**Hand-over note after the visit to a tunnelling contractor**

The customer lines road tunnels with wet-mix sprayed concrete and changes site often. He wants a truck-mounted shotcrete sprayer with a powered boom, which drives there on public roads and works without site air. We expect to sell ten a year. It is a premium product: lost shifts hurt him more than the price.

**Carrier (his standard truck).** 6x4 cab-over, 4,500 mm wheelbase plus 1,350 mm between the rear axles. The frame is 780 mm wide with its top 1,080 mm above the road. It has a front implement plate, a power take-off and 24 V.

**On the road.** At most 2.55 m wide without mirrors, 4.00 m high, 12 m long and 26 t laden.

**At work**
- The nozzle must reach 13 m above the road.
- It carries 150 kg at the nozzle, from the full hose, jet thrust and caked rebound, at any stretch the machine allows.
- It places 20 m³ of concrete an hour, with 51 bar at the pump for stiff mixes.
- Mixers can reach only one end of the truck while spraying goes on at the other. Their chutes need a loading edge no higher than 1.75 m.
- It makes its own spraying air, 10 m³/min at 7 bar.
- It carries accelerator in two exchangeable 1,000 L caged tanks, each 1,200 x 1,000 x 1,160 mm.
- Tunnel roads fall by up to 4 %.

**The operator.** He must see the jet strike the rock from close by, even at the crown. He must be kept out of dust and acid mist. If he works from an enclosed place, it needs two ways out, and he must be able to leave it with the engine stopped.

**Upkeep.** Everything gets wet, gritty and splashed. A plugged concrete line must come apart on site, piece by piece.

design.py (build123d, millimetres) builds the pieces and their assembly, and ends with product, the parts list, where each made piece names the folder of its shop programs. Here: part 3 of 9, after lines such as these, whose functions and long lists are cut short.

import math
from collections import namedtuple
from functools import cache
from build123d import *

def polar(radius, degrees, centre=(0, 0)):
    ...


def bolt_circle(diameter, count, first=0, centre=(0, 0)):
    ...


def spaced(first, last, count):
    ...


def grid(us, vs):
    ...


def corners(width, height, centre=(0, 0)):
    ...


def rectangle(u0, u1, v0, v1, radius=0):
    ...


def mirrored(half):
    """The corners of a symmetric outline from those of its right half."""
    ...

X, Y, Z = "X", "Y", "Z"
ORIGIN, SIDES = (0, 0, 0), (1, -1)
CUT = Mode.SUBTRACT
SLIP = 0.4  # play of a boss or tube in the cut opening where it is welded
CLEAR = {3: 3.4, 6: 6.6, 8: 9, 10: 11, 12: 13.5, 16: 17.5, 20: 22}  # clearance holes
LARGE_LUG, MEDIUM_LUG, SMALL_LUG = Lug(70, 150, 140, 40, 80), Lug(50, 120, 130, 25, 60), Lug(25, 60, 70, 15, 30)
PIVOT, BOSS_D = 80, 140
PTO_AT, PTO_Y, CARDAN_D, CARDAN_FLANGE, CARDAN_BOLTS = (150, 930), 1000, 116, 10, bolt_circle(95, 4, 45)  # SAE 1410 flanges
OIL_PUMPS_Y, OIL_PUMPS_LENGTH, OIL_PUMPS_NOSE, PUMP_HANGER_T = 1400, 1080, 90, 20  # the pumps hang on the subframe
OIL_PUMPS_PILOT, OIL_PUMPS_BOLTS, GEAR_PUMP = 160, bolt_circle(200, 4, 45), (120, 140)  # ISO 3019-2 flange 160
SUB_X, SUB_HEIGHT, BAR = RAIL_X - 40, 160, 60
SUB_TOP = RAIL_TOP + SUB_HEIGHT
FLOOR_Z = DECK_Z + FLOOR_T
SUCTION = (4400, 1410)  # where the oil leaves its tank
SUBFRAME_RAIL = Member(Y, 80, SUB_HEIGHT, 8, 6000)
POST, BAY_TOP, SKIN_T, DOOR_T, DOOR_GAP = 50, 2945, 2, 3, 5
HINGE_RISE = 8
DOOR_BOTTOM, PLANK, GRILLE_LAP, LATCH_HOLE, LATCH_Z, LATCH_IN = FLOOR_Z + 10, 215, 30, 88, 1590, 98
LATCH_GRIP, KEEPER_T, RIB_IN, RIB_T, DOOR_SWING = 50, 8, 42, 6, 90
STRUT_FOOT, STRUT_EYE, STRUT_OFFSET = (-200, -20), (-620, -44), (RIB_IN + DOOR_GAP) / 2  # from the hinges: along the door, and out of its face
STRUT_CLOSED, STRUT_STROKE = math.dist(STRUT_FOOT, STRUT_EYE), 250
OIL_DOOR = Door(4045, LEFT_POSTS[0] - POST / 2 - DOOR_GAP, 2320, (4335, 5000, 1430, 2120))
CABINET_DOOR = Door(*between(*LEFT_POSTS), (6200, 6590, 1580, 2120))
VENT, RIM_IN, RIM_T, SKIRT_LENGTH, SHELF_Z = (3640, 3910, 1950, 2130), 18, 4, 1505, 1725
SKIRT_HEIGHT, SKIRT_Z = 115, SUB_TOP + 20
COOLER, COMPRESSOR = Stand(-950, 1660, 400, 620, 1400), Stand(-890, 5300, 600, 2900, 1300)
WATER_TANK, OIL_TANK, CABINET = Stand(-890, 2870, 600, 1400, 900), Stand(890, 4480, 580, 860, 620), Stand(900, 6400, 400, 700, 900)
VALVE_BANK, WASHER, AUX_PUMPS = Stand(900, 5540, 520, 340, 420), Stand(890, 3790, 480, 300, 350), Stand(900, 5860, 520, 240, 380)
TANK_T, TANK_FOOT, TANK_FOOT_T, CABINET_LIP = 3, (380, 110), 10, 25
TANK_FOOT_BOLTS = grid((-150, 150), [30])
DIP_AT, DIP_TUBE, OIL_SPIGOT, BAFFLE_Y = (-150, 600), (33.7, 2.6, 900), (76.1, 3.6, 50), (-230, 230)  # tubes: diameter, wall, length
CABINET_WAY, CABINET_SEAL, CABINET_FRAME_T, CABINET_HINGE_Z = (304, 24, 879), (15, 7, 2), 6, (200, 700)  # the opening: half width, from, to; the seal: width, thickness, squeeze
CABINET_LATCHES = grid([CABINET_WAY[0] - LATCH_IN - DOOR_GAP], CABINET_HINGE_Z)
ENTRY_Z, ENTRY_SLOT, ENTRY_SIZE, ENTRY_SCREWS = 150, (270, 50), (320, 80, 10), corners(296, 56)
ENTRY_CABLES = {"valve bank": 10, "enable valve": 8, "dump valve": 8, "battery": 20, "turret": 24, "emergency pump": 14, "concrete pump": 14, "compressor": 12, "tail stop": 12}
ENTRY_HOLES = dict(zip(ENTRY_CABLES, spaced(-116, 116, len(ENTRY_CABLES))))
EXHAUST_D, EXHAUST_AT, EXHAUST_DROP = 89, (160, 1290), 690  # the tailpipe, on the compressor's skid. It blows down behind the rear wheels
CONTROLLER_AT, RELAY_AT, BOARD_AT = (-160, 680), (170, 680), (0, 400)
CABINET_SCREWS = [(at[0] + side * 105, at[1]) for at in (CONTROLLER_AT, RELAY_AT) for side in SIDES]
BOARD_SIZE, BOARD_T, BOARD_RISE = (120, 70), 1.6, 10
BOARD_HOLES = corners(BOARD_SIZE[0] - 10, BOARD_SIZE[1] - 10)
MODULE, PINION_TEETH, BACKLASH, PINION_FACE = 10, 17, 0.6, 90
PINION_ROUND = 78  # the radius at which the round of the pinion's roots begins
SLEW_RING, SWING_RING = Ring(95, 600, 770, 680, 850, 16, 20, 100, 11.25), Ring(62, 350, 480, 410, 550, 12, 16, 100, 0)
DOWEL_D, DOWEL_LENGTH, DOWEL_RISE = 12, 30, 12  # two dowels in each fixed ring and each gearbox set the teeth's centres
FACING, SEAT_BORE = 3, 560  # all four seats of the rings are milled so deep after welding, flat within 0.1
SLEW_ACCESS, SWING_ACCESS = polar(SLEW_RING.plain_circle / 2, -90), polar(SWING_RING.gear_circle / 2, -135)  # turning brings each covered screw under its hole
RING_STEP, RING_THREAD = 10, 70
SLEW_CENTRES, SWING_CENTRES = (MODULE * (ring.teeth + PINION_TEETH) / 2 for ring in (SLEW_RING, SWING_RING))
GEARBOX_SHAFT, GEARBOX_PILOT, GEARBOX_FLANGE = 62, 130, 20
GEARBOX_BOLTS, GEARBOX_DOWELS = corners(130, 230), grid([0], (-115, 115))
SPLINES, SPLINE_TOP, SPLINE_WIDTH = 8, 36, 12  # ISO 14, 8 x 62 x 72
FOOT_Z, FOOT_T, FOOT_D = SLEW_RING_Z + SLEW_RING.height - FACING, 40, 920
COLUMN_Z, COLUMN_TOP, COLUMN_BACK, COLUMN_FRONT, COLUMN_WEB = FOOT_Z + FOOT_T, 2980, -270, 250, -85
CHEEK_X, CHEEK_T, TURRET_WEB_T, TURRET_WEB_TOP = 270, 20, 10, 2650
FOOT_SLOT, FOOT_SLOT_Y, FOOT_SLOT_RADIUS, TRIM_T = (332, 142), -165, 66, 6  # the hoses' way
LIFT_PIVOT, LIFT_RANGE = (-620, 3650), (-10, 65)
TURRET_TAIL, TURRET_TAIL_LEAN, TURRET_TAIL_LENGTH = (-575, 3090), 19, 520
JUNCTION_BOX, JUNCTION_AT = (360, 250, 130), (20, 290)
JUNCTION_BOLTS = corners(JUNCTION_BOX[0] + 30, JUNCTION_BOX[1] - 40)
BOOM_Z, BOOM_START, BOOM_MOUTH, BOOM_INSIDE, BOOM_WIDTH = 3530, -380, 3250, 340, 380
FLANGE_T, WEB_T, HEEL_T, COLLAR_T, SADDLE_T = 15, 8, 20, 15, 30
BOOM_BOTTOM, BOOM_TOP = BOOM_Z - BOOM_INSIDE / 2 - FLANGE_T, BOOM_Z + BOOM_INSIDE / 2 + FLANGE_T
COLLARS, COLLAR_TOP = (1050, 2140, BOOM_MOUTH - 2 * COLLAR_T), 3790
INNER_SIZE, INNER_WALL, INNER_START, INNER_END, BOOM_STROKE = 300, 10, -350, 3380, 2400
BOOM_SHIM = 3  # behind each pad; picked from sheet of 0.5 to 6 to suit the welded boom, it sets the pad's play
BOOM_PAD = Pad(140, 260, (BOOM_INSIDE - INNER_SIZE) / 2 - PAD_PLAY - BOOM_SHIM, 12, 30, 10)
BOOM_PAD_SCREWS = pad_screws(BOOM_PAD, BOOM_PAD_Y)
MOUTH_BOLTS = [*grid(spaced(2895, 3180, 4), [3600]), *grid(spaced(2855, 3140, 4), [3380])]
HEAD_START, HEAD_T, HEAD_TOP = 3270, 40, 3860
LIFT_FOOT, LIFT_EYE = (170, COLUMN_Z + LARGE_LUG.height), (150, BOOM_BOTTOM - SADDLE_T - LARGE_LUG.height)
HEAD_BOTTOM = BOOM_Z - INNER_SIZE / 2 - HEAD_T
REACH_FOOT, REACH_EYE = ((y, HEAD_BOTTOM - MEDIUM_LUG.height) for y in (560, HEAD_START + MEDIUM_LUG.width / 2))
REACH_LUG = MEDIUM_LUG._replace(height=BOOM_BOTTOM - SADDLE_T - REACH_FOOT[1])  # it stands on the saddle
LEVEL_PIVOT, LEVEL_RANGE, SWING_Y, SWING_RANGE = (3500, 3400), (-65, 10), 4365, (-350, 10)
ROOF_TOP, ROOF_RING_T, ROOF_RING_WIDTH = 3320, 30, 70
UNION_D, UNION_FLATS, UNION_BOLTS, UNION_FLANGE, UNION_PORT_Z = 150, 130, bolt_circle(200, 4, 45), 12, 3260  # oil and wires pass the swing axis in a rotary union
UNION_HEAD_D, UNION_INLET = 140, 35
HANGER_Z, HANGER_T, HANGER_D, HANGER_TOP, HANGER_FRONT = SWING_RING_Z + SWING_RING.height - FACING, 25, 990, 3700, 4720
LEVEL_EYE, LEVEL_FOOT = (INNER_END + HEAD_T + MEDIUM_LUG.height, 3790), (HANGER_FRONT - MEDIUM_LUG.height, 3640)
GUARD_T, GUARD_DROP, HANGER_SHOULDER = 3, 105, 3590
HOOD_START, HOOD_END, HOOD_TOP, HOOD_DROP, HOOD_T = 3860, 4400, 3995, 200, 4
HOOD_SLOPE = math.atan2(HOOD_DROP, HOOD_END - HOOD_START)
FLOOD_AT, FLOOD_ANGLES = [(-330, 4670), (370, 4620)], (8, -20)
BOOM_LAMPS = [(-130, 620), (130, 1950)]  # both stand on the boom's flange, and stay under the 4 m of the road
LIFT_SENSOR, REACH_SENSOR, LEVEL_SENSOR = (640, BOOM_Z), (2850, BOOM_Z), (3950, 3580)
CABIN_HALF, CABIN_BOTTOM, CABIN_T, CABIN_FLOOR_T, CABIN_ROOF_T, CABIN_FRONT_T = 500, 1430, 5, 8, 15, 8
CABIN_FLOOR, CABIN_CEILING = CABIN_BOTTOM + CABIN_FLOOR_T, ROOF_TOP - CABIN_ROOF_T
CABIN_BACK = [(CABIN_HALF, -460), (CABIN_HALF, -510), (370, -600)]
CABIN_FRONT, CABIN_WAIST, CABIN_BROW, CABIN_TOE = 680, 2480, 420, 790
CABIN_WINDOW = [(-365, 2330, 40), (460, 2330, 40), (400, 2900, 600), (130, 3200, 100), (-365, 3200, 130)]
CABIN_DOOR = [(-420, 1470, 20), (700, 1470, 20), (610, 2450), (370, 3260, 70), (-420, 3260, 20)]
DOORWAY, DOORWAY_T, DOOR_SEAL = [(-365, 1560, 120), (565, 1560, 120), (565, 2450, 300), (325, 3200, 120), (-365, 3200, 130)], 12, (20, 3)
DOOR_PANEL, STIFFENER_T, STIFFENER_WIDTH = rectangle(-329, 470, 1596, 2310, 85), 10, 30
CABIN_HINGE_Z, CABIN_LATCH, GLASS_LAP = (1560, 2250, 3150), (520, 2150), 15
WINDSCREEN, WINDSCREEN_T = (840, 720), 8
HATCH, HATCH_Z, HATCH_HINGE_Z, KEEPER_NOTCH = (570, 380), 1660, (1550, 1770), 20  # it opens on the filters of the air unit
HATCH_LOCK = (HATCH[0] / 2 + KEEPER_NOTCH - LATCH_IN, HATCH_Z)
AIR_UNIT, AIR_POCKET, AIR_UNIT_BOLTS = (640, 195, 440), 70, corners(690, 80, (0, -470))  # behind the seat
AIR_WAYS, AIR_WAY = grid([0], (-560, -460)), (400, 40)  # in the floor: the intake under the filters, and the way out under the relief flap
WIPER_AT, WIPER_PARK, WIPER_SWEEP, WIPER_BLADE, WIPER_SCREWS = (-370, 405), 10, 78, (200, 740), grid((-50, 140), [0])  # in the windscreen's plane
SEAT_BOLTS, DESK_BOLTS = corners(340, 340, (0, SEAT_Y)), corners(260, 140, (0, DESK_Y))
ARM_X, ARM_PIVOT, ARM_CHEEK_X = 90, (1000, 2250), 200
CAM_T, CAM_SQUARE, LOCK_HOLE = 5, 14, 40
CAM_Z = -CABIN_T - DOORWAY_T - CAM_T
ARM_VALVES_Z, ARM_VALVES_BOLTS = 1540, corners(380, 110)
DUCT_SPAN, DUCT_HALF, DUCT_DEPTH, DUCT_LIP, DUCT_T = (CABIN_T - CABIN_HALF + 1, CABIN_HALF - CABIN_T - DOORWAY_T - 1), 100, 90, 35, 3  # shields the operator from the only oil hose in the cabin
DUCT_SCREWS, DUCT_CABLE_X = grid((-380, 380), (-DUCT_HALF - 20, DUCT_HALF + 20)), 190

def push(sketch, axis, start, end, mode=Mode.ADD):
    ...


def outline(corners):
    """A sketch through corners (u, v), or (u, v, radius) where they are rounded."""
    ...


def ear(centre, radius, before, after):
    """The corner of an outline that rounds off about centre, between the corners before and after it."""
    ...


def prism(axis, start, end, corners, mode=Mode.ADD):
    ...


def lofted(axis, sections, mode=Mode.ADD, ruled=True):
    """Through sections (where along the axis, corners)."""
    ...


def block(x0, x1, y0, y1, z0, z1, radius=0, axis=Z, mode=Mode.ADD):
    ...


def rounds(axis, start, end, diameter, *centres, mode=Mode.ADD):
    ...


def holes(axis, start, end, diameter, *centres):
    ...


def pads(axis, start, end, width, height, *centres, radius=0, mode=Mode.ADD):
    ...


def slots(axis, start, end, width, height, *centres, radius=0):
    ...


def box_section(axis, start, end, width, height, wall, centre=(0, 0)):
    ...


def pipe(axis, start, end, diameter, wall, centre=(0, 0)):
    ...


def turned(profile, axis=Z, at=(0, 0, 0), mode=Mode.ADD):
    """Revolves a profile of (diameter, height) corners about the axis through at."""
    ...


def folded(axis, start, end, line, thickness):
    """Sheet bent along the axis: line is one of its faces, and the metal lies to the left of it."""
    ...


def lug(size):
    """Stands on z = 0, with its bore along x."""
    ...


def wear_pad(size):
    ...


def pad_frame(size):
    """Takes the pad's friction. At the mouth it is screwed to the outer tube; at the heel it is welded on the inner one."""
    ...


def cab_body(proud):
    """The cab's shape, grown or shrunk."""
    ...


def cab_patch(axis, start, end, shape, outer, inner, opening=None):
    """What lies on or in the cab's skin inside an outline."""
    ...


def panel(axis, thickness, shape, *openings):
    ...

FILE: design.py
def make_bay_window_edge():
    y0, y1, z0, z1 = CABINET_DOOR.opening
    return panel(X, 4, rectangle(y0 - 14, y1 + 14, z0 - 14, z1 + 14, 84), rectangle(y0 + 14, y1 - 14, z0 + 14, z1 - 14, 56))


def make_bay_window():
    y0, y1, z0, z1 = CABINET_DOOR.opening
    return panel(X, 5, rectangle(y0 - 14, y1 + 14, z0 - 14, z1 + 14, 84))


def hinges(door):
    return [(y, door.top + DOOR_GAP / 2) for y in (door.start + 0.2 * (door.end - door.start), door.end - 0.2 * (door.end - door.start))]


def make_oil_flap():
    return panel(X, 8, rectangle(OIL_DOOR.start, OIL_DOOR.end, OIL_DOOR.top - 100, OIL_DOOR.top, 5), *(rectangle(y - 54, y + 54, z - 34, z + 34) for y, z in hinges(OIL_DOOR)))


def make_door_skirt():
    return panel(X, 8, rectangle(-SKIRT_LENGTH / 2, SKIRT_LENGTH / 2, 0, SKIRT_HEIGHT, 5))


def make_hinge_leaf():
    with BuildPart() as piece:
        block(-50, 50, 0, 30, 0, 4)
        rounds(X, -50, 50, 14, (0, HINGE_RISE))
        block(-17, 17, -10, 9, 0, 20, mode=CUT)
        rounds(X, -20, 20, 7, (0, HINGE_RISE))
    return piece.part


def make_hinge_flap():
    with BuildPart() as piece:
        block(-50, 50, -30, -9, 0, 4)
        block(-16.9, 16.9, -9, -3, 0, 4)
        rounds(X, -16.9, 16.9, 14, (0, HINGE_RISE))
        holes(X, -20, 20, 7.1, (0, HINGE_RISE))
    return piece.part


def make_latch():
    """The dish of a T-handle latch; it bears on z = 0."""
    with BuildPart() as piece:
        turned([(14.1, -25), (LATCH_HOLE - SLIP, -25), (LATCH_HOLE - SLIP, 0), (100, 0), (96, 4), (82, 4), (78, -12), (14.1, -12)])
    return piece.part


def make_latch_handle():
    """With its spindle, and the cam that points along x."""
    with BuildPart() as piece:
        turned([(0, -LATCH_GRIP), (22, -LATCH_GRIP), (22, -25.1), (14, -25.1), (14, -11.9), (22, -11.9), (22, 5), (0, 5)])
        pads(Z, 5, 13, 18, 70, radius=6)
        block(-14, LATCH_HOLE / 2 - 3, -11, 11, -LATCH_GRIP - 5, -LATCH_GRIP, 8)
    return piece.part


def make_keeper():
    """The door shuts against its root, and the cam turns in behind its finger."""
    root = LATCH_IN + DOOR_GAP
    with BuildPart() as piece:
        prism(Y, -KEEPER_T / 2, KEEPER_T / 2, [(root, -DOOR_T, 5), (root - 40, -DOOR_T), (root - 40, 16 - LATCH_GRIP, 8), (24, 16 - LATCH_GRIP, 3), (24, -LATCH_GRIP, 3), (root, -LATCH_GRIP)])
    return piece.part


def make_door_rib():
    """Drawn from the hinges, on the door's face."""
    along, out = STRUT_EYE
    with BuildPart() as piece:
        prism(X, -RIB_T / 2, RIB_T / 2, [(-15, -DOOR_T), (-15, -28), (along + 20, out - 12, 10), (along - 20, out - 12, 10), (along - 70, -28), (-950, -28, 10), (-950, -DOOR_T)])
    return piece.part


def strut_end(reach):
    rounds(X, -6, 6, 22)
    block(-6, 6, 0, reach, -7, 7)
    holes(X, -6, 6, 10.1)


def make_strut_barrel():
    end = STRUT_STROKE + 110
    with BuildPart() as piece:
        strut_end(25)
        turned([(0, 25), (28, 25), (28, end), (14.1, end), (14.1, end - 30), (25, end - 30), (25, end - 50 - STRUT_STROKE), (0, end - 50 - STRUT_STROKE)], Y)
    return piece.part


def make_strut_rod():
    tail = 62 - STRUT_CLOSED
    with BuildPart() as piece:
        strut_end(-25)
        turned([(0, tail), (24.9, tail), (24.9, tail + 20), (14, tail + 20), (14, -25), (0, -25)], Y)
    return piece.part


def make_strut_stud():
    with BuildPart() as piece:
        turned([(0, -STRUT_OFFSET), (18, -STRUT_OFFSET), (18, -6.1), (10, -6.1), (10, 6.1), (15, 6.1), (15, 9), (0, 9)], X)
    return piece.part


# ---- Machines in the bays
def stand_bolts(stand):
    return corners(stand.width - 60, stand.length - 60)


def base(stand):
    pads(Z, 0, 10, stand.width, stand.length, radius=20)
    holes(Z, 0, 10, CLEAR[10], *stand_bolts(stand))


def make_oil_cooler():
    with BuildPart() as piece:
        base(COOLER)
        block(-130, -10, -290, 290, 10, COOLER.height)
        for z in (380, 1030):
            pipe(X, -10, 80, 540, 8, (0, z))
            rounds(X, -10, 130, 150, (0, z))
    return piece.part


def make_compressor():
    """Skid with cooler, air end, separator, diesel engine and silencer."""
    with BuildPart() as piece:
        base(COMPRESSOR)
        block(-230, 230, -1380, 1380, 10, 160)
        block(-290, -150, -1380, -300, 160, COMPRESSOR.height)
        pipe(X, -150, -50, 880, 10, (-840, 750))
        turned([(0, 150), (320, 150), (320, 1050, 90), (0, 1050)], Z, (130, -950, 0))
        turned([(0, -560), (300, -560, 40), (380, -350), (380, 0), (460, 0), (460, 200), (0, 200)], Y, (15, 0, 450))
        pads(Z, 160, 350, 280, 240, (40, -200))
        block(-230, 260, 200, 1100, 160, 800, 50, Y)
        block(-130, 160, 240, 1060, 800, 980, 40, Y)
        rounds(Y, 100, 750, 260, (-110, 1080))
        block(-280, 60, 1180, 1340, 160, 1050)
        rounds(Y, 500, 1370, 240, (EXHAUST_AT[0], COMPRESSOR.height - 120))  # lagged silencer and tailpipe
        rounds(Z, 780, COMPRESSOR.height - 120, 70, (EXHAUST_AT[0] + 45, 850))
        rounds(Z, -EXHAUST_DROP, COMPRESSOR.height - 120, EXHAUST_D, EXHAUST_AT)
        holes(Z, -EXHAUST_DROP, COMPRESSOR.height - 260, EXHAUST_D - 6, EXHAUST_AT)
    return piece.part


def make_valve_bank():
    with BuildPart() as piece:
        base(VALVE_BANK)
        block(-200, 200, -10, 10, 10, 260)
        pads(Z, 260, 370, 44, 220, *grid(spaced(-216, 216, 10), [0]))
        block(-230, 230, -90, 90, 255, 360)
        rounds(Z, 370, VALVE_BANK.height, 36, *grid(spaced(-216, 216, 10), (-70, 70)))
    return piece.part


def make_washer():
    with BuildPart() as piece:
        base(WASHER)
        block(-170, 20, -90, 90, 10, 230, 20, X)
        rounds(X, 20, 200, 130, (0, 140))
        rounds(Z, 230, WASHER.height, 70, (-110, 0))
    return piece.part


def make_aux_pumps():
    with BuildPart() as piece:
        base(AUX_PUMPS)
        turned([(0, 10), (150, 10), (150, 150), (120, 150), (120, AUX_PUMPS.height, 15), (0, AUX_PUMPS.height)], Z, (-120, 0, 0))
        turned([(0, 10), (170, 10), (170, 130), (160, 130), (160, 330, 20), (0, 330)], Z, (110, 0, 0))
    return piece.part


def make_oil_pumps():
    """Three piston pumps and a gear pump on one through drive."""
    with BuildPart() as piece:
        pads(Y, 0, 20, 190, 190, radius=24)
        turned([(0, -OIL_PUMPS_NOSE), (CARDAN_D, -OIL_PUMPS_NOSE), (CARDAN_D, 20 - OIL_PUMPS_NOSE), (60, 20 - OIL_PUMPS_NOSE), (60, -9), (OIL_PUMPS_PILOT, -9), (OIL_PUMPS_PILOT, 0), (0, 0)], Y)
        rounds(Y, 20, OIL_PUMPS_LENGTH - 130, 120)
        for start in (110, 390, 670):
            block(-90, 90, start, start + 240, -95, 95, 35, Y)
            block(-40, 40, start + 60, start + 180, 95, 130)
        pads(Y, OIL_PUMPS_LENGTH - 130, OIL_PUMPS_LENGTH, *GEAR_PUMP, radius=25)
        holes(Y, 0, 20, CLEAR[16], *OIL_PUMPS_BOLTS)
        holes(Y, -OIL_PUMPS_NOSE, 20 - OIL_PUMPS_NOSE, 12, *CARDAN_BOLTS)
    return piece.part


def make_cardan_shaft():
    length = OIL_PUMPS_Y - OIL_PUMPS_NOSE - PTO_Y
    half = [(0, 0), (CARDAN_D, 0), (CARDAN_D, CARDAN_FLANGE), (66, CARDAN_FLANGE), (66, 55), (74, 60), (74, 110), (56, 120)]
    with BuildPart() as piece:
        turned([*half, *((diameter, length - y) for diameter, y in reversed(half))], Y)
        holes(Y, 0, length, CLEAR[12], *CARDAN_BOLTS)
    return piece.part


def pump_hanger_outline():
    """About the pumps' axis, from the inner face of the left subframe rail."""
    rail, top = SUB_X - SUBFRAME_RAIL.width / 2 - PTO_AT[0], SUB_TOP - 16 - PTO_AT[1]
    return [(rail, top - SUB_HEIGHT + 32), (rail, top), (40, top, 30), (-105, 105, 30), (-105, -105, 25), (105, -105, 25), (rail - 15, top - SUB_HEIGHT + 32, 10)]


def make_pump_hanger():
    with BuildPart() as piece:
        prism(Y, -PUMP_HANGER_T, 0, pump_hanger_outline())
        holes(Y, -PUMP_HANGER_T, 0, OIL_PUMPS_PILOT + SLIP)
        holes(Y, -PUMP_HANGER_T, 0, 16, *OIL_PUMPS_BOLTS)
    return piece.part


def make_pump_cradle():
    """Its jaws carry the tail of the pumps."""
    width, height = (size + SLIP / 2 for size in GEAR_PUMP)
    return panel(Y, PUMP_HANGER_T, pump_hanger_outline(), rectangle(-width - 40, width / 2, -height / 2, height / 2, 20))


def tank_shell(size):
    half = size.length / 2
    with BuildPart() as piece:
        folded(X, TANK_T - size.width / 2, size.width / 2 - TANK_T, [(-half, size.height), (-half, 0), (half, 0), (half, size.height)], TANK_T)
    return piece.part


def tank_side(size):
    half, bend = size.length / 2, 2.5 * TANK_T
    with BuildPart() as piece:
        prism(X, 0, TANK_T, [(-half, size.height), (-half, 0, bend), (half, 0, bend), (half, size.height)])
    return piece.part


def tank_lid(size, dip=False):
    with BuildPart() as piece:
        pads(Z, 0, TANK_T, size.width, size.length)
        holes(Z, 0, TANK_T, 100, (0, 0))  # filler or filter
        if dip:
            holes(Z, 0, TANK_T, DIP_TUBE[0] + SLIP, DIP_AT)
    return piece.part


def make_water_shell():
    return tank_shell(WATER_TANK)


def make_water_side():
    return tank_side(WATER_TANK)


def make_water_lid():
    return tank_lid(WATER_TANK, True)


def make_baffle():
    half = WATER_TANK.width / 2 - TANK_T
    return panel(Y, TANK_T, mirrored([(half - 80, TANK_T), (half, 80), (half, WATER_TANK.height - 60)]), rectangle(-100, 100, 300, 500, 60))


def tube(diameter, wall, length):
    with BuildPart() as piece:
        pipe(Z, 0, length, diameter, wall)
    return piece.part


def make_dip_tube():
    return tube(*DIP_TUBE)


def make_oil_spigot():
    return tube(*OIL_SPIGOT)


def make_oil_back():
    with BuildPart() as piece:
        add(tank_side(OIL_TANK))
        holes(X, 0, TANK_T, OIL_SPIGOT[0] + SLIP, (SUCTION[0] - OIL_TANK.y, SUCTION[1] - FLOOR_Z - TANK_FOOT_T))
    return piece.part


def make_oil_shell():
    return tank_shell(OIL_TANK)


def make_oil_side():
    return tank_side(OIL_TANK)


def make_oil_lid():
    return tank_lid(OIL_TANK)


def make_tank_foot():
    with BuildPart() as piece:
        pads(Z, 0, TANK_FOOT_T, *TANK_FOOT, radius=10)
        holes(Z, 0, TANK_FOOT_T, CLEAR[10], *TANK_FOOT_BOLTS)
    return piece.part


def tank_insert(depth):
    with BuildPart() as piece:
        turned([(0, -depth), (100 - SLIP, -depth), (100 - SLIP, 0), (140, 0), (140, 6), (120, 6), (120, 60, 10), (0, 60)])
    return piece.part


def make_cabinet_body():
    x, y = CABINET.width / 2, CABINET.length / 2
    with BuildPart() as piece:
        folded(Z, TANK_T, CABINET.height, [(x, y - CABINET_LIP), (x, y), (-x, y), (-x, -y), (x, -y), (x, CABINET_LIP - y)], TANK_T)
        holes(X, -x, TANK_T - x, 6, *CABINET_SCREWS, *((u, v + ENTRY_Z) for u, v in ENTRY_SCREWS))
        holes(X, -x, TANK_T - x, 4.2, *((u + BOARD_AT[0], v + BOARD_AT[1]) for u, v in BOARD_HOLES))
        slots(X, -x, TANK_T - x, *ENTRY_SLOT, (0, ENTRY_Z), radius=20)
    return piece.part


def make_cabinet_end():
    with BuildPart() as piece:
        pads(Z, 0, TANK_T, CABINET.width, CABINET.length, radius=2.5 * TANK_T)
    return piece.part


def make_cabinet_front():
    half = CABINET.length / 2 - CABINET_LIP - DOOR_GAP
    with BuildPart() as piece:
        block(0, TANK_T, -half, half, TANK_T + DOOR_GAP, CABINET.height - DOOR_GAP, 5, X)
        holes(X, 0, TANK_T, LATCH_HOLE, *CABINET_LATCHES)
    return piece.part


def cabinet_way(grown=0):
    half, low, high = CABINET_WAY
    return rectangle(-half - grown, half + grown, low - grown, high + grown, 10 + grown)


def make_cabinet_frame():
    """Welded tight all round, behind the door's edge."""
    half = CABINET.length / 2 - TANK_T
    return panel(X, CABINET_FRAME_T, rectangle(-half, half, TANK_T, CABINET.height), cabinet_way())


def make_cabinet_seal():
    return panel(X, CABINET_SEAL[1], cabinet_way(CABINET_SEAL[0]), cabinet_way())


def make_cable_entry():
    """Each cable has its grommet in the split frame, which bears on z = 0."""
    width, height, thickness = ENTRY_SIZE
    with BuildPart() as piece:
        pads(Z, 0, thickness, width, height, radius=8)
        pads(Z, thickness, thickness + 8, *ENTRY_SLOT, radius=8)
        holes(Z, 0, thickness, CLEAR[6], *ENTRY_SCREWS)
        for name, diameter in ENTRY_CABLES.items():
            holes(Z, 0, thickness + 8, diameter, (ENTRY_HOLES[name], 0))
    return piece.part


def module(count):
    """A cased unit with two mounting ears and a row of plugs."""
    with BuildPart() as piece:
        pads(Z, 0, 4, 230, 130, radius=8)
        pads(Z, 4, 55, 180, 130, radius=8)
        pads(Z, 10, 45, 160 / count - 8, 30, *grid(spaced(80 / count - 80, 80 - 80 / count, count), [-75]))
        holes(Z, 0, 4, CLEAR[6], (-105, 0), (105, 0))
    return piece.part


def make_valve_board():
    with BuildPart() as piece:
        pads(Z, 0, BOARD_T, *BOARD_SIZE, radius=3)
        holes(Z, 0, BOARD_T, 3.2, *BOARD_HOLES)
    return piece.part


def make_standoff():
    with BuildPart() as piece:
        pipe(Z, 0, BOARD_RISE, 4.2, 0.6)
    return piece.part

def make_board_screw():
    with BuildPart() as piece:
        turned([(0, -6), (3, -6), (3, 0), (5.6, 0), (5.6, 2.4, 1.2), (0, 2.4)])
    return piece.part


def make_stop_button():
    """It looks along y, and is screwed on from behind."""
    with BuildPart() as piece:
        pads(Y, 0, 50, 70, 70, radius=8)
        turned([(0, 50), (22, 50), (22, 65), (40, 65), (40, 78, 6), (0, 80)], Y)
        holes(Y, 0, 20, 8)
    return piece.part


def make_pendant():
    with BuildPart() as piece:
        block(1090, 1160, -1350, -1200, 1340, 1520, 10)
        rounds(Y, -1375, -1350, 45, (1125, 1375))
        rounds(Y, -1358, -1350, 24, *grid([1125], (1440, 1485)))
        add(cab_body(8), mode=CUT)
        add(cab_patch(Y, -1350, -1200, rectangle(1100, 1150, 1400, 1460, 10), 9, 0))  # its magnet
    return piece.part


# ---- Slewing rings, pinions and gearboxes
def half_tooth(teeth, module, backlash, radius):
    """Half the angle that an involute tooth takes up at that radius."""
    pitch = module * teeth / 2
    base = pitch * math.cos(math.radians(20))
    unwound = lambda radius: math.tan(math.acos(base / radius)) - math.acos(base / radius)
    return math.degrees((math.pi * module - backlash) / 4 / pitch + unwound(pitch) - unwound(max(radius, base)))


def involute_teeth(teeth, module=MODULE, backlash=BACKLASH):
    """A gear's outline, with a tooth on +x."""
    pitch = module * teeth / 2
    base, root, tip = pitch * math.cos(math.radians(20)), pitch - 1.25 * module, pitch + module
    half = lambda radius: half_tooth(teeth, module, backlash, radius)
    radii, rounding = spaced(max(base, root), tip, 7 if root < base else 3), math.degrees(0.38 * module / root) * (root < base)  # the hob's root fillet
    with BuildLine() as tooth:
        for side in SIDES:
            flank = [polar(radius, side * half(radius)) for radius in radii]
            Spline(*flank) if root < base else ThreePointArc(*flank)
            if root < base:
                Spline(*(polar(base - (base - root) * v, side * (half(root) + rounding * (1 - u))) for u, v in (polar(1, angle) for angle in spaced(0, 90, 5))))
        ThreePointArc(*(polar(tip, side * half(tip)) for side in (-1, 0, 1)))
        ThreePointArc(polar(root, half(root) + rounding), polar(root, 180 / teeth), polar(root, 360 / teeth - half(root) - rounding))
    return Face(Wire([edge.rotate(Axis.Z, 360 * k / teeth) for k in range(teeth) for edge in tooth.edges()]))


def ring_dowels(ring):
    return bolt_circle(ring.plain_circle, 2, ring.first + 180 / ring.bolts)


def ring_half(ring, toothed, lower):
    """One ring of a four-point ball slewing ring. The lower one is counterbored, the upper one tapped."""
    bottom, top = (0, ring.height - RING_STEP) if lower else (RING_STEP, ring.height)
    bolts, gap = bolt_circle(ring.gear_circle if toothed else ring.plain_circle, ring.bolts, ring.first), 0.05 * toothed
    with BuildPart() as piece:
        race = [(ring.race + 2 * gap, bottom), (ring.race + 2 * gap, ring.height / 2 - 10 - gap), (ring.race + 20 + 2 * gap, ring.height / 2 - 10 - gap),
                (ring.race + 20 + 2 * gap, ring.height / 2 + 10 + gap), (ring.race + 2 * gap, ring.height / 2 + 10 + gap), (ring.race + 2 * gap, top)]
        rim = MODULE * (ring.teeth + 4) if toothed else ring.bore
        turned([(rim, bottom), *race, (rim, top)])
        if lower:
            holes(Z, bottom, top, CLEAR[ring.bolt], *bolts)
            holes(Z, top - ring.bolt, top, 1.5 * ring.bolt + 3, *bolts)
        else:
            holes(Z, top - RING_THREAD, top, ring.bolt, *bolts)
        if toothed:
            push(involute_teeth(ring.teeth), Z, 0, ring.height, Mode.INTERSECT)
        else:
            holes(Z, *((0, DOWEL_RISE + 3) if lower else (top - DOWEL_RISE - 3, top)), DOWEL_D, *ring_dowels(ring))
    return piece.part


def splines(play=0.0):
    """The corners of a straight-sided spline's teeth."""
    half, root = SPLINE_WIDTH / 2 - play, GEARBOX_SHAFT / 2 - 2
    tooth = [Vector(root, -half), Vector(SPLINE_TOP - 10 * play, -half), Vector(SPLINE_TOP - 10 * play, half), Vector(root, half)]
    return [tuple(corner.rotate(Axis.Z, 360 * k / SPLINES))[:2] for k in range(SPLINES) for corner in tooth]


def pinion_gap():
    """The room between two of the pinion's teeth, about +x, as three points for each arc or line. Its root is fully round, for an end mill."""
    pitch = MODULE * PINION_TEETH / 2
    base = pitch * math.cos(math.radians(20))
    half = lambda radius: 180 / PINION_TEETH - half_tooth(PINION_TEETH, MODULE, BACKLASH, radius)
    radii = [*(math.hypot(base, roll) for roll in spaced(math.sqrt((pitch + MODULE) ** 2 - base ** 2), 0, 9)), (base + PINION_ROUND) / 2, PINION_ROUND]
    flank = [polar(radius, half(radius)) for radius in radii]
    points = [*flank, (PINION_ROUND * math.tan(math.radians(45 - half(base) / 2)), 0), *((x, -y) for x, y in reversed(flank))]
    return [points[k:k + 3] for k in range(0, len(points) - 1, 2)]


def pinion_edges():
    return [Edge.make_line(a, c) if abs((Vector(b) - Vector(a)).cross(Vector(c) - Vector(a)).Z) < 1e-6 else Edge.make_three_point_arc(a, b, c) for a, b, c in pinion_gap()]


def make_pinion():
    tip, first = MODULE * (PINION_TEETH / 2 + 1), 180 / PINION_TEETH
    land = Edge.make_three_point_arc(*(polar(tip, side * half_tooth(PINION_TEETH, MODULE, BACKLASH, tip)) for side in (-1, 0, 1)))
    tooth = [land, *(edge.rotate(Axis.Z, first) for edge in pinion_edges())]
    with BuildPart() as piece:
        push(Face(Wire([edge.rotate(Axis.Z, 2 * first * k) for k in range(PINION_TEETH) for edge in tooth])), Z, 0, PINION_FACE)
        turned([(0, 0), (GEARBOX_SHAFT + 2, 0), (GEARBOX_SHAFT, 1), (GEARBOX_SHAFT, PINION_FACE - 1), (GEARBOX_SHAFT + 2, PINION_FACE), (0, PINION_FACE)], mode=CUT)
        prism(Z, 0, PINION_FACE, splines(), CUT)
    return piece.part


def make_gearbox():
    """Planetary gearbox, brake and orbital motor; the flange bears on z = 0."""
    with BuildPart() as piece:
        pads(Z, -GEARBOX_FLANGE, 0, 180, 280, radius=25)
        turned([(0, 20), (GEARBOX_PILOT, 20), (GEARBOX_PILOT, 0), (176, 0), (176, -210, 8), (150, -210), (150, -285, 8), (105, -285), (105, -410, 10), (0, -410)])
        block(-35, 35, 0, 80, -360, -300)
        holes(Z, -GEARBOX_FLANGE, 0, CLEAR[16], *GEARBOX_BOLTS)
        holes(Z, -GEARBOX_FLANGE, 0, DOWEL_D, *GEARBOX_DOWELS)
        holes(Z, -80, 20, 80.1)
        holes(Z, -80.1, -59.9, 110)
    return piece.part


def make_gearbox_shaft(shoulder):
    end = shoulder + PINION_FACE - 1
    with BuildPart() as piece:
        turned([(0, -80), (108, -80), (108, -60), (80, -60), (80, shoulder), (GEARBOX_SHAFT - 0.06, shoulder), (GEARBOX_SHAFT - 0.06, end), (0, end)])
        prism(Z, shoulder, end, splines(0.04))
        holes(Z, end - 40, end, 16)
    return piece.part


# ---- Turret
def turret_foot_blank():
    with BuildPart() as piece:
        rounds(Z, 0, FOOT_T, FOOT_D)
        holes(Z, 0, FOOT_T, CLEAR[SLEW_RING.bolt], *bolt_circle(SLEW_RING.gear_circle, SLEW_RING.bolts, SLEW_RING.first))
        slots(Z, 0, FOOT_T, *FOOT_SLOT, (0, FOOT_SLOT_Y), radius=FOOT_SLOT_RADIUS)
        holes(Z, 0, FOOT_T, 40, SLEW_ACCESS)
    return piece.part


def make_turret_foot():
    with BuildPart() as piece:
        add(turret_foot_blank())
        turned([(SLEW_RING.race - 10, 0), (FOOT_D + 10, 0), (FOOT_D + 10, FACING), (SLEW_RING.race - 10, FACING)], mode=CUT)
    return piece.part


def make_slot_trim():
    """Keeps the hoses off the cut edge."""
    with BuildPart() as piece:
        pads(Z, 0, FOOT_T, *FOOT_SLOT, (0, FOOT_SLOT_Y), radius=FOOT_SLOT_RADIUS)
        slots(Z, 0, FOOT_T, *(size - 2 * TRIM_T for size in FOOT_SLOT), (0, FOOT_SLOT_Y), radius=FOOT_SLOT_RADIUS - TRIM_T)
    return piece.part


def make_turret_cheek():
    toe = COLUMN_FRONT + 55
    tail_top = polar(TURRET_TAIL_LENGTH + 210, 90 + TURRET_TAIL_LEAN, (TURRET_TAIL[0] - 15, TURRET_TAIL[1] - 30))
    with BuildPart() as piece:
        prism(X, 0, CHEEK_T, [(COLUMN_BACK, COLUMN_Z), (toe, COLUMN_Z), (toe, 1620, 200), (COLUMN_FRONT, 1900, 200), (COLUMN_FRONT, COLUMN_TOP, 200), (380, 3300, 200), (330, 3690, 60),
                              (*tail_top, 70), (TURRET_TAIL[0] - 15, TURRET_TAIL[1] - 30, 20), (COLUMN_BACK, COLUMN_TOP, 80)])
        holes(X, 0, CHEEK_T, BOSS_D + SLIP, LIFT_PIVOT)
        holes(X, 0, CHEEK_T, 110, LIFT_FOOT)
    return piece.part


def make_turret_web():
    with BuildPart() as piece:
        block(-CHEEK_X, CHEEK_X, 0, TURRET_WEB_T, COLUMN_Z, TURRET_WEB_TOP)
        slots(Y, 0, TURRET_WEB_T, 220, 300, (0, COLUMN_Z + 450), radius=80)
    return piece.part


def make_turret_tail():
    with BuildPart() as piece:
        block(-CHEEK_X, CHEEK_X, 0, 8, 0, TURRET_TAIL_LENGTH)
        holes(Y, 0, 8, 8, *((x + JUNCTION_AT[0], z + JUNCTION_AT[1]) for x, z in JUNCTION_BOLTS))
        slots(Y, 0, 8, 360, 70, (0, 65), radius=30)
    return piece.part


def make_junction_box():
    width, height, depth = JUNCTION_BOX
    with BuildPart() as piece:
        pads(Y, -depth + 12, 0, width - 6, height - 6, radius=6)
        pads(Y, -depth, -depth + 12, width, height, radius=8)
        pads(Y, -3, 0, width + 56, height - 10)
        holes(Y, -3, 0, CLEAR[8], *JUNCTION_BOLTS)
        rounds(Z, -height / 2 - 20, 0, 28, *grid(spaced(-120, 120, 4), [-depth / 2]))
    return piece.part


# ---- Outer boom
def make_boom_flange():
    with BuildPart() as piece:
        block(-BOOM_WIDTH / 2, BOOM_WIDTH / 2, BOOM_START, BOOM_MOUTH, 0, FLANGE_T)
        holes(Z, 0, FLANGE_T, CLEAR[BOOM_PAD.screw], *grid([0], BOOM_PAD_SCREWS))
        holes(Z, 0, FLANGE_T, 8, *BOOM_LAMPS)
    return piece.part


def make_boom_web():
    with BuildPart() as piece:
        block(0, WEB_T, BOOM_START, BOOM_MOUTH, BOOM_Z - BOOM_INSIDE / 2, BOOM_Z + BOOM_INSIDE / 2)
        holes(X, 0, WEB_T, CLEAR[BOOM_PAD.screw], *grid(BOOM_PAD_SCREWS, [BOOM_Z]))
    return piece.part


def make_boom_heel():
    low, high = (BOOM_START, BOOM_BOTTOM - SADDLE_T - 15), (BOOM_START + 120, BOOM_TOP + 15)
    with BuildPart() as piece:
        prism(X, 0, HEEL_T, [low, (420, low[1], 100), (760, BOOM_Z, 80), (420, high[1], 100), high, ear(LIFT_PIVOT, 105, high, low)])
        holes(X, 0, HEEL_T, BOSS_D + SLIP, LIFT_PIVOT)
        holes(X, 0, HEEL_T, 160, (480, BOOM_Z))
        holes(X, 0, HEEL_T, 8, LIFT_SENSOR)
    return piece.part


def make_lift_saddle():
    with BuildPart() as piece:
        block(-BOOM_WIDTH / 2, BOOM_WIDTH / 2, LIFT_EYE[0] - 200, REACH_FOOT[0] + 120, BOOM_BOTTOM - SADDLE_T, BOOM_BOTTOM)
    return piece.part


def make_reach_lug():
    return lug(REACH_LUG)


def make_boom_collar():
    with BuildPart() as piece:
        block(-BOOM_WIDTH / 2 - 30, BOOM_WIDTH / 2 + 30, 0, COLLAR_T, BOOM_BOTTOM - 30, COLLAR_TOP, 15, Y)
        slots(Y, 0, COLLAR_T, BOOM_WIDTH + SLIP, BOOM_TOP - BOOM_BOTTOM + SLIP, (0, BOOM_Z))
        slots(Y, 0, COLLAR_T, 150, 46, *grid((-90, 90), [(BOOM_TOP + COLLAR_TOP) / 2]), radius=20)
    return piece.part


def make_mouth_plate():
    end = COLLARS[-1] - 5
    with BuildPart() as piece:
        prism(X, 0, COLLAR_T, [(end - 480, BOOM_BOTTOM - 15, 20), (end - 260, BOOM_BOTTOM - 15, 20), (end - 130, 3170, 25), (end, 3170, 25), (end, BOOM_TOP + 15, 20), (end - 480, BOOM_TOP + 15, 20)])
        holes(X, 0, COLLAR_T, 40, *grid(BOOM_PAD_SCREWS, [BOOM_Z]))
        holes(X, 0, COLLAR_T, 8, REACH_SENSOR)
        holes(X, 0, COLLAR_T, 10, *MOUTH_BOLTS)
    return piece.part


def make_hose_cover():
    with BuildPart() as piece:
        block(-BOOM_WIDTH / 2 - 10, BOOM_WIDTH / 2 + 10, COLLARS[0] - 40, BOOM_MOUTH, 0, 4, 15)
        holes(Z, 0, 4, 30, *grid([0], BOOM_PAD_SCREWS))
        slots(Z, 0, 4, 70, 100, (BOOM_LAMPS[1][0], BOOM_LAMPS[1][1] + 18), radius=10)  # for the lamp's foot
    return piece.part


def make_boom_pad():
    return wear_pad(BOOM_PAD)


def make_boom_pad_shim():
    with BuildPart() as piece:
        pads(Z, 0, BOOM_SHIM, BOOM_PAD.width, BOOM_PAD.length, radius=10)
    return piece.part


def make_boom_pad_frame():
    return pad_frame(BOOM_PAD)


# ---- Inner boom
def make_inner_boom():
    with BuildPart() as piece:
        box_section(Y, INNER_START, INNER_END, INNER_SIZE, INNER_SIZE, INNER_WALL)
    return piece.part


def make_head_cheek():
    low, high = (HEAD_START, BOOM_BOTTOM - 15), (INNER_END + 60, HEAD_TOP + 15, 30)
    with BuildPart() as piece:
        prism(X, 0, HEEL_T, [low, ear(LEVEL_PIVOT, 105, low, high), high, (INNER_END - 30, HEAD_TOP + 15, 30), (HEAD_START, BOOM_TOP, 30)])
        holes(X, 0, HEEL_T, BOSS_D + SLIP, LEVEL_PIVOT)
    return piece.part


def make_head_plate():
    with BuildPart() as piece:
        block(-INNER_SIZE / 2, INNER_SIZE / 2, INNER_END, INNER_END + HEAD_T, BOOM_Z - INNER_SIZE / 2, HEAD_TOP)
    return piece.part


def eye_plate(eye, *base):
    """A medium lug that spreads toward its base."""
    with BuildPart() as piece:
        prism(X, 0, MEDIUM_LUG.thickness, [*base, ear(eye, MEDIUM_LUG.width / 2, base[-1], base[0])])
        holes(X, 0, MEDIUM_LUG.thickness, MEDIUM_LUG.pin, eye)
    return piece.part


def make_head_lug():
    face = INNER_END + HEAD_T
    return eye_plate(LEVEL_EYE, (face, HEAD_TOP), (face, 3520), (face + 20, 3520), (face + 85, 3680, 100))


def make_head_floor():
    with BuildPart() as piece:
        block(-INNER_SIZE / 2, INNER_SIZE / 2, HEAD_START, HEAD_START + MEDIUM_LUG.width, HEAD_BOTTOM, BOOM_Z - INNER_SIZE / 2)
    return piece.part


# ---- Hanger
def hanger_dowels():
    return [*ring_dowels(SWING_RING), *((x + SWING_CENTRES, y) for x, y in GEARBOX_DOWELS)]


def hanger_plate_blank():
    with BuildPart() as piece:
        rounds(Z, 0, HANGER_T, HANGER_D)
        holes(Z, 0, HANGER_T, UNION_D + 4)
        holes(Z, 0, HANGER_T, 12, *UNION_BOLTS)
        holes(Z, 0, HANGER_T, 32, SWING_ACCESS)
        holes(Z, 0, HANGER_T, DOWEL_D, *hanger_dowels())
        holes(Z, 0, HANGER_T, CLEAR[SWING_RING.bolt], *bolt_circle(SWING_RING.plain_circle, SWING_RING.bolts, SWING_RING.first))
        holes(Z, 0, HANGER_T, GEARBOX_PILOT + SLIP, (SWING_CENTRES, 0))
        holes(Z, 0, HANGER_T, 16, *((x + SWING_CENTRES, y) for x, y in GEARBOX_BOLTS))
        holes(Z, 0, HANGER_T, 12, *((x, y - SWING_Y) for x, y in FLOOD_AT))
    return piece.part


def make_hanger_plate():
    with BuildPart() as piece:
        add(hanger_plate_blank())
        holes(Z, 0, FACING, SWING_RING.race + 10)
    return piece.part


def make_hanger_arm():
    low, high = (3840, HANGER_Z + HANGER_T), (3720, HANGER_TOP, 150)
    with BuildPart() as piece:
        prism(X, 0, CHEEK_T, [low, (HANGER_FRONT + 40, low[1]), (HANGER_FRONT + 40, HANGER_SHOULDER, 15), (HOOD_END, HANGER_TOP, 100), high, ear(LEVEL_PIVOT, 110, high, low)])
        holes(X, 0, CHEEK_T, BOSS_D + SLIP, LEVEL_PIVOT)
        holes(X, 0, CHEEK_T, 8, LEVEL_SENSOR)
    return piece.part


def make_hanger_rib():
    return panel(Z, 15, [(0, 3620), (15, 3620), (110, 4090, 20), (110, 4130, 10), (0, 4130)])


def make_hanger_tie():
    with BuildPart() as piece:
        prism(Y, HANGER_FRONT, HANGER_FRONT + HEAD_T, mirrored([(CHEEK_X, HANGER_Z + HANGER_T), (CHEEK_X, HANGER_SHOULDER), (90, HANGER_TOP, 20)]))
    return piece.part


def make_hanger_lug():
    return eye_plate(LEVEL_FOOT, (LEVEL_FOOT[0] - 70, HANGER_Z + HANGER_T), (HANGER_FRONT, HANGER_Z + HANGER_T), (HANGER_FRONT, HANGER_TOP))


def make_ring_guard():
    with BuildPart() as piece:
        pipe(Z, -GUARD_DROP, HANGER_T - 5, HANGER_D + 2 * GUARD_T + SLIP, GUARD_T)
        block(-0.5, 0.5, -HANGER_D, 0, -GUARD_DROP, HANGER_T, mode=CUT)
    return piece.part


def make_hanger_hood():
    """Drawn along its sloping top, which lies on z = 0."""
    half, length = CHEEK_X + CHEEK_T - 5, math.hypot(HOOD_END - HOOD_START, HOOD_DROP)
    sill = lambda y: ((y - HOOD_START) * math.cos(HOOD_SLOPE) + (HOOD_TOP - HANGER_TOP) * math.sin(HOOD_SLOPE), (y - HOOD_START) * math.sin(HOOD_SLOPE) - (HOOD_TOP - HANGER_TOP) * math.cos(HOOD_SLOPE))
    with BuildPart() as piece:
        folded(Y, 0, length, [(half, -400), (half, 0), (-half, 0), (-half, -400)], HOOD_T)
        prism(X, -half, half, [(0, 1), (0, -20), sill(HOOD_START), sill(HOOD_END - 40), (length, -20), (length, 1)], Mode.INTERSECT)
    return piece.part


def make_wire_sensor():
    with BuildPart() as piece:
        turned([(0, -12), (8, -12), (8, 0), (110, 0), (110, 45, 6), (58, 45), (58, 80), (0, 80)])
    return piece.part


def union_spindle(play):
    """From the hanger plate's top at z = 0 down."""
    return [(0, 0), (80 + play, 0), (80 + play, play / 2 - 150), (100 + play, play / 2 - 150), (100 + play, -170 - play / 2), (0, -170 - play / 2)]


def make_union_head():
    """Its flange closes the hanger plate against rain."""
    with BuildPart() as piece:
        turned(union_spindle(0))
        turned([(0, 0), (230, 0), (230, UNION_FLANGE), (UNION_HEAD_D, UNION_FLANGE), (UNION_HEAD_D, 60, 4), (0, 60)])
        holes(Z, 0, UNION_FLANGE, CLEAR[12], *UNION_BOLTS)
    return piece.part


def make_union_body():
    """The cabin's roof turns it by its flats."""
    bottom = UNION_PORT_Z - 30 - HANGER_Z - HANGER_T
    with BuildPart() as piece:
        rounds(Z, bottom, -HANGER_T - 5, UNION_D)
        pads(Z, bottom, 0, UNION_FLATS, UNION_D + 1, mode=Mode.INTERSECT)
        turned(union_spindle(0.1), mode=CUT)
    return piece.part


def make_floodlight():
    """With its yoke and visor; it shines along y, and its foot is bolted at the origin."""
    with BuildPart() as piece:
        rounds(Z, 0, 6, 70)
        block(-25, 25, -35, -25, 6, 230)
        lofted(Y, [(-50, rectangle(-60, 60, 255, 345)), (60, rectangle(-95, 95, 205, 395))])
        block(-25, 25, -35, -25, 230, 300)
        pads(Y, 60, 80, 200, 200, (0, 300), radius=10)
        prism(X, -100, 100, [(60, 398), (150, 470), (147, 474), (56, 398)])
        slots(Y, 76, 80, 170, 170, (0, 300))
        holes(Z, 0, 6, CLEAR[12])
    return piece.part


def make_boom_lamp():
    with BuildPart() as piece:
        block(-30, 30, -25, 60, 0, 6, 10)
        block(-30, 30, 40, 50, 6, 100)
        block(-115, 115, 20, 190, 80, 280, 35, Y)
        slots(Y, 180, 190, 190, 160, (0, 180), radius=20)
        holes(Z, 0, 6, CLEAR[8])
    return piece.part


# ---- Cabin
def cabin_plan(front):
    return mirrored([(CABIN_HALF, front), *((*corner, 2.5 * CABIN_T) for corner in CABIN_BACK[1:])])


def make_cabin_floor():
    with BuildPart() as piece:
        prism(Z, CABIN_BOTTOM, CABIN_FLOOR, cabin_plan(CABIN_TOE))
        holes(Z, CABIN_BOTTOM, CABIN_FLOOR, 8, *SEAT_BOLTS, *DESK_BOLTS, *AIR_UNIT_BOLTS)
        slots(Z, CABIN_BOTTOM, CABIN_FLOOR, *AIR_WAY, *AIR_WAYS, radius=15)
    return piece.part


def make_cabin_roof():
    with BuildPart() as piece:
        prism(Z, CABIN_CEILING, ROOF_TOP, cabin_plan(CABIN_BROW + 15))
        with BuildSketch() as keyhole:
            Circle(UNION_D / 2 + 1)
            Rectangle(UNION_FLATS + SLIP, 2 * UNION_D, mode=Mode.INTERSECT)
        push(keyhole.sketch, Z, CABIN_CEILING, ROOF_TOP, CUT)
        holes(Z, CABIN_CEILING, ROOF_TOP, 8, *DUCT_SCREWS)
    return piece.part


def roof_ring(thickness):
    with BuildPart() as piece:
        pipe(Z, 0, thickness, SWING_RING.gear_circle + ROOF_RING_WIDTH, ROOF_RING_WIDTH)
        holes(Z, 0, thickness, SWING_RING.bolt, *bolt_circle(SWING_RING.gear_circle, SWING_RING.bolts, SWING_RING.first))
    return piece.part


def make_roof_ring():
    return roof_ring(ROOF_RING_T - FACING)


def make_cabin_back():
    back, (width, height) = CABIN_BACK[-1][1], (size + 2 * DOOR_GAP for size in HATCH)
    with BuildPart() as piece:
        folded(Z, CABIN_FLOOR, CABIN_CEILING, mirrored(CABIN_BACK)[::-1], CABIN_T)
        slots(Y, back, back + CABIN_T, width, height, (0, HATCH_Z), radius=15 + DOOR_GAP)
        slots(Y, back, back + CABIN_T, 2 * KEEPER_NOTCH, KEEPER_T + SLIP, (width / 2, HATCH_Z))
    return piece.part


def make_cabin_hatch():
    with BuildPart() as piece:
        pads(Y, 0, DOOR_T, *HATCH, (0, HATCH_Z), radius=15)
        holes(Y, 0, DOOR_T, LATCH_HOLE, HATCH_LOCK)
    return piece.part


def make_air_unit():
    """Its gasket bears on the cabin's back and floor. It draws through the floor into the pocket behind the hatch, and blows out at its top."""
    (width, depth, height), back = AIR_UNIT, CABIN_BACK[-1][1] + CABIN_T
    with BuildPart() as piece:
        block(-width / 2, width / 2, back, back + depth, 0, height)
        block(AIR_UNIT_BOLTS[0][0] - 15, AIR_UNIT_BOLTS[-1][0] + 15, AIR_UNIT_BOLTS[0][1] - 20, AIR_UNIT_BOLTS[-1][1] + 20, 0, 8, 10)
        block(5 - width / 2, width / 2 - 5, back, back + AIR_POCKET, 0, height - 15, mode=CUT)
        slots(Y, back + AIR_POCKET, back + AIR_POCKET + 6, 12, 320, *grid(spaced(-240, 240, 17), [height / 2]))  # the filter's pleats
        slots(Z, 0, 60, *AIR_WAY, AIR_WAYS[1], radius=15)
        slots(Y, AIR_WAYS[1][1], back + depth, AIR_WAY[0], 30, (0, 45), radius=10)  # behind the relief flap
        for x in (-250, 250):
            pipe(Z, height, height + 25, 80, 4, (x, back + depth - 60))
        holes(Z, 0, 8, CLEAR[8], *AIR_UNIT_BOLTS)
    return piece.part


def cabin_side(opening):
    back = CABIN_BACK[0][1]
    return panel(X, CABIN_T, [(back, CABIN_FLOOR), (CABIN_TOE, CABIN_FLOOR), (CABIN_FRONT + 10, CABIN_WAIST, 100), (CABIN_BROW + 10, CABIN_CEILING), (back, CABIN_CEILING)], opening)


def make_cabin_left():
    return cabin_side(CABIN_DOOR)


def make_cabin_right():
    with BuildPart() as piece:
        add(cabin_side(CABIN_WINDOW))
        holes(X, 0, CABIN_T, 56, (0, UNION_PORT_Z))
    return piece.part


def make_hose_duct():
    lip, low = DUCT_HALF + DUCT_LIP, CABIN_CEILING - DUCT_DEPTH
    with BuildPart() as piece:
        folded(X, *DUCT_SPAN, mirrored([(lip, CABIN_CEILING), (DUCT_HALF, CABIN_CEILING), (DUCT_HALF, low)]), DUCT_T)
        holes(Z, CABIN_CEILING - DUCT_T, CABIN_CEILING, CLEAR[8], *DUCT_SCREWS)
        holes(Y, DUCT_HALF, DUCT_HALF + DUCT_T, 26, (DUCT_CABLE_X, UNION_PORT_Z))  # the desk's cable
    return piece.part


def shrunk(shape, by):
    with BuildSketch() as sketch:
        add(outline(shape))
        offset(amount=-by)
    return sketch.sketch


def make_cabin_door():
    with BuildPart() as piece:
        push(shrunk(CABIN_DOOR, DOOR_GAP), X, 0, DOOR_T)
        prism(X, 0, DOOR_T, CABIN_WINDOW, CUT)
        holes(X, 0, DOOR_T, LOCK_HOLE, CABIN_LATCH)
    return piece.part


def make_door_stiffener():
    """A frame with a waist rail, which lies in the doorway."""
    with BuildPart() as piece:
        push(shrunk(DOORWAY, DOOR_GAP + 1), X, -STIFFENER_T, 0)
        push(shrunk(CABIN_WINDOW, STIFFENER_WIDTH + DOOR_GAP + 1), X, -STIFFENER_T, 0, CUT)
        prism(X, -STIFFENER_T, 0, DOOR_PANEL, CUT)
        holes(X, -STIFFENER_T, 0, LOCK_HOLE + 2, CABIN_LATCH)
    return piece.part


def make_window_edge():
    with BuildPart() as piece:
        push(shrunk(CABIN_WINDOW, -GLASS_LAP), X, 0, 4)
        push(shrunk(CABIN_WINDOW, GLASS_LAP), X, 0, 4, CUT)
    return piece.part


def make_door_frame():
    """Carries the arm's moment past the doorway, and is the door's stop."""
    back, front = CABIN_BACK[1][1] + 15, CABIN_FRONT - CABIN_FRONT_T
    brow = CABIN_BROW - CABIN_FRONT_T * math.hypot(1, (CABIN_FRONT - CABIN_BROW) / (CABIN_CEILING - CABIN_WAIST))
    waist = CABIN_CEILING - (front - brow) * (CABIN_CEILING - CABIN_WAIST) / (CABIN_FRONT - CABIN_BROW)
    return panel(X, DOORWAY_T, [(back, CABIN_FLOOR), (front, CABIN_FLOOR), (front, waist, 20), (brow, CABIN_CEILING), (back, CABIN_CEILING)], DOORWAY)


def make_door_seal():
    """The shut door squeezes it by a third."""
    with BuildPart() as piece:
        push(shrunk(DOORWAY, -DOOR_SEAL[0]), X, 0, DOOR_SEAL[1])
        prism(X, 0, DOOR_SEAL[1], DOORWAY, CUT)
    return piece.part


def make_door_lock():
    with BuildPart() as piece:
        turned([(22.1, -CABIN_T), (LOCK_HOLE - SLIP, -CABIN_T), (LOCK_HOLE - SLIP, 0), (70, 0), (64, 8), (22.1, 8)])
    return piece.part


def make_door_handle():
    with BuildPart() as piece:
        turned([(0, CAM_Z + CAM_T), (22, CAM_Z + CAM_T), (22, 8.1), (30, 8.1), (30, 25, 5), (0, 25)])
        pads(Z, CAM_Z + 0.1, CAM_Z + CAM_T, CAM_SQUARE - 0.2, CAM_SQUARE - 0.2, radius=1.5)
        block(-125, 12, -70, 70, 16, 25, 30)
        block(-111, -18, -56, 56, 16, 25, 16, mode=CUT)
        holes(Z, CAM_Z, CAM_Z + 22, 8)
    return piece.part


def make_door_cam():
    """Its ramps draw the door onto the seal, and its tail is the inside handle."""
    with BuildPart() as piece:
        folded(Y, -18, 18, [(-110, -45), (-110, CAM_T), (85, CAM_T)][::-1], CAM_T)
        prism(Z, -45, CAM_T, [(-110, -18), (85, -18, 15), (85, 18, 15), (-110, 18)], Mode.INTERSECT)
        for side in SIDES:
            prism(X, 25, 85, [(side * 6, CAM_T), (side * 18, CAM_T), (side * 18, CAM_T - 2.5)], CUT)
        slots(Z, 0, CAM_T, CAM_SQUARE, CAM_SQUARE, radius=1)
    return piece.part


def make_arm_valves():
    with BuildPart() as piece:
        pads(Y, 0, 8, 420, 150, radius=10)
        block(-160, 160, 8, 110, -45, 45)
        pads(Y, 15, 105, 44, 130, *grid(spaced(-110, 110, 5), [0]))
        rounds(Y, 110, 160, 36, *grid(spaced(-110, 110, 5), [0]))
        holes(Y, 0, 8, CLEAR[8], *ARM_VALVES_BOLTS)
    return piece.part


def make_cabin_glass():
    with BuildPart() as piece:
        push(shrunk(CABIN_WINDOW, -GLASS_LAP), X, 0, 5)
    return piece.part


def make_cabin_front():
    half = CABIN_HALF - CABIN_T
    with BuildPart() as piece:
        folded(X, -half, half, [(CABIN_FRONT, CABIN_FLOOR), (CABIN_FRONT, CABIN_WAIST), (CABIN_BROW, CABIN_CEILING)], CABIN_FRONT_T)
        extrude(WINDSCREEN_PLANE * outline(rectangle(-WINDSCREEN[0] / 2, WINDSCREEN[0] / 2, -WINDSCREEN[1] / 2, WINDSCREEN[1] / 2, 50)), amount=20, both=True, mode=CUT)
        with BuildSketch(WINDSCREEN_PLANE):
            with Locations(*((WIPER_AT[0] + u, WIPER_AT[1] + v) for u, v in WIPER_SCREWS)):
                Circle(4)
        extrude(amount=20, both=True, mode=CUT)
        holes(Y, 0, CABIN_TOE, 24, (-290, 1590))  # the cables to the arm's valves and the wiper
        holes(Y, 0, CABIN_TOE, 8, *((x + ARM_X, z + ARM_VALVES_Z) for x, z in ARM_VALVES_BOLTS))
    return piece.part


def make_windscreen():
    with BuildPart() as piece:
        pads(Z, 0, WINDSCREEN_T, *(size + 2 * GLASS_LAP for size in WINDSCREEN), radius=50 + GLASS_LAP)
    return piece.part


def make_wiper_motor():
    """With the washer's bottle, pump and jet; its spindle stands at the origin, and its base bears on z = 0."""
    with BuildPart() as piece:
        block(WIPER_SCREWS[0][0] - 14, WIPER_SCREWS[1][0] + 14, -25, 22, 0, 8, 10)
        block(-30, 120, -25, 40, 8, 55, 15)
        block(-30, 120, 40, 180, 8, 85, 15)
        rounds(Z, 85, 95, 45, (45, 80))
        rounds(Y, -32, -25, 10, (90, 40))
        turned([(0, 20), (24.1, 20), (24.1, 40), (14.1, 40), (14.1, 55), (0, 55)], mode=CUT)
        holes(Z, 0, 8, CLEAR[8], *WIPER_SCREWS)
    return piece.part
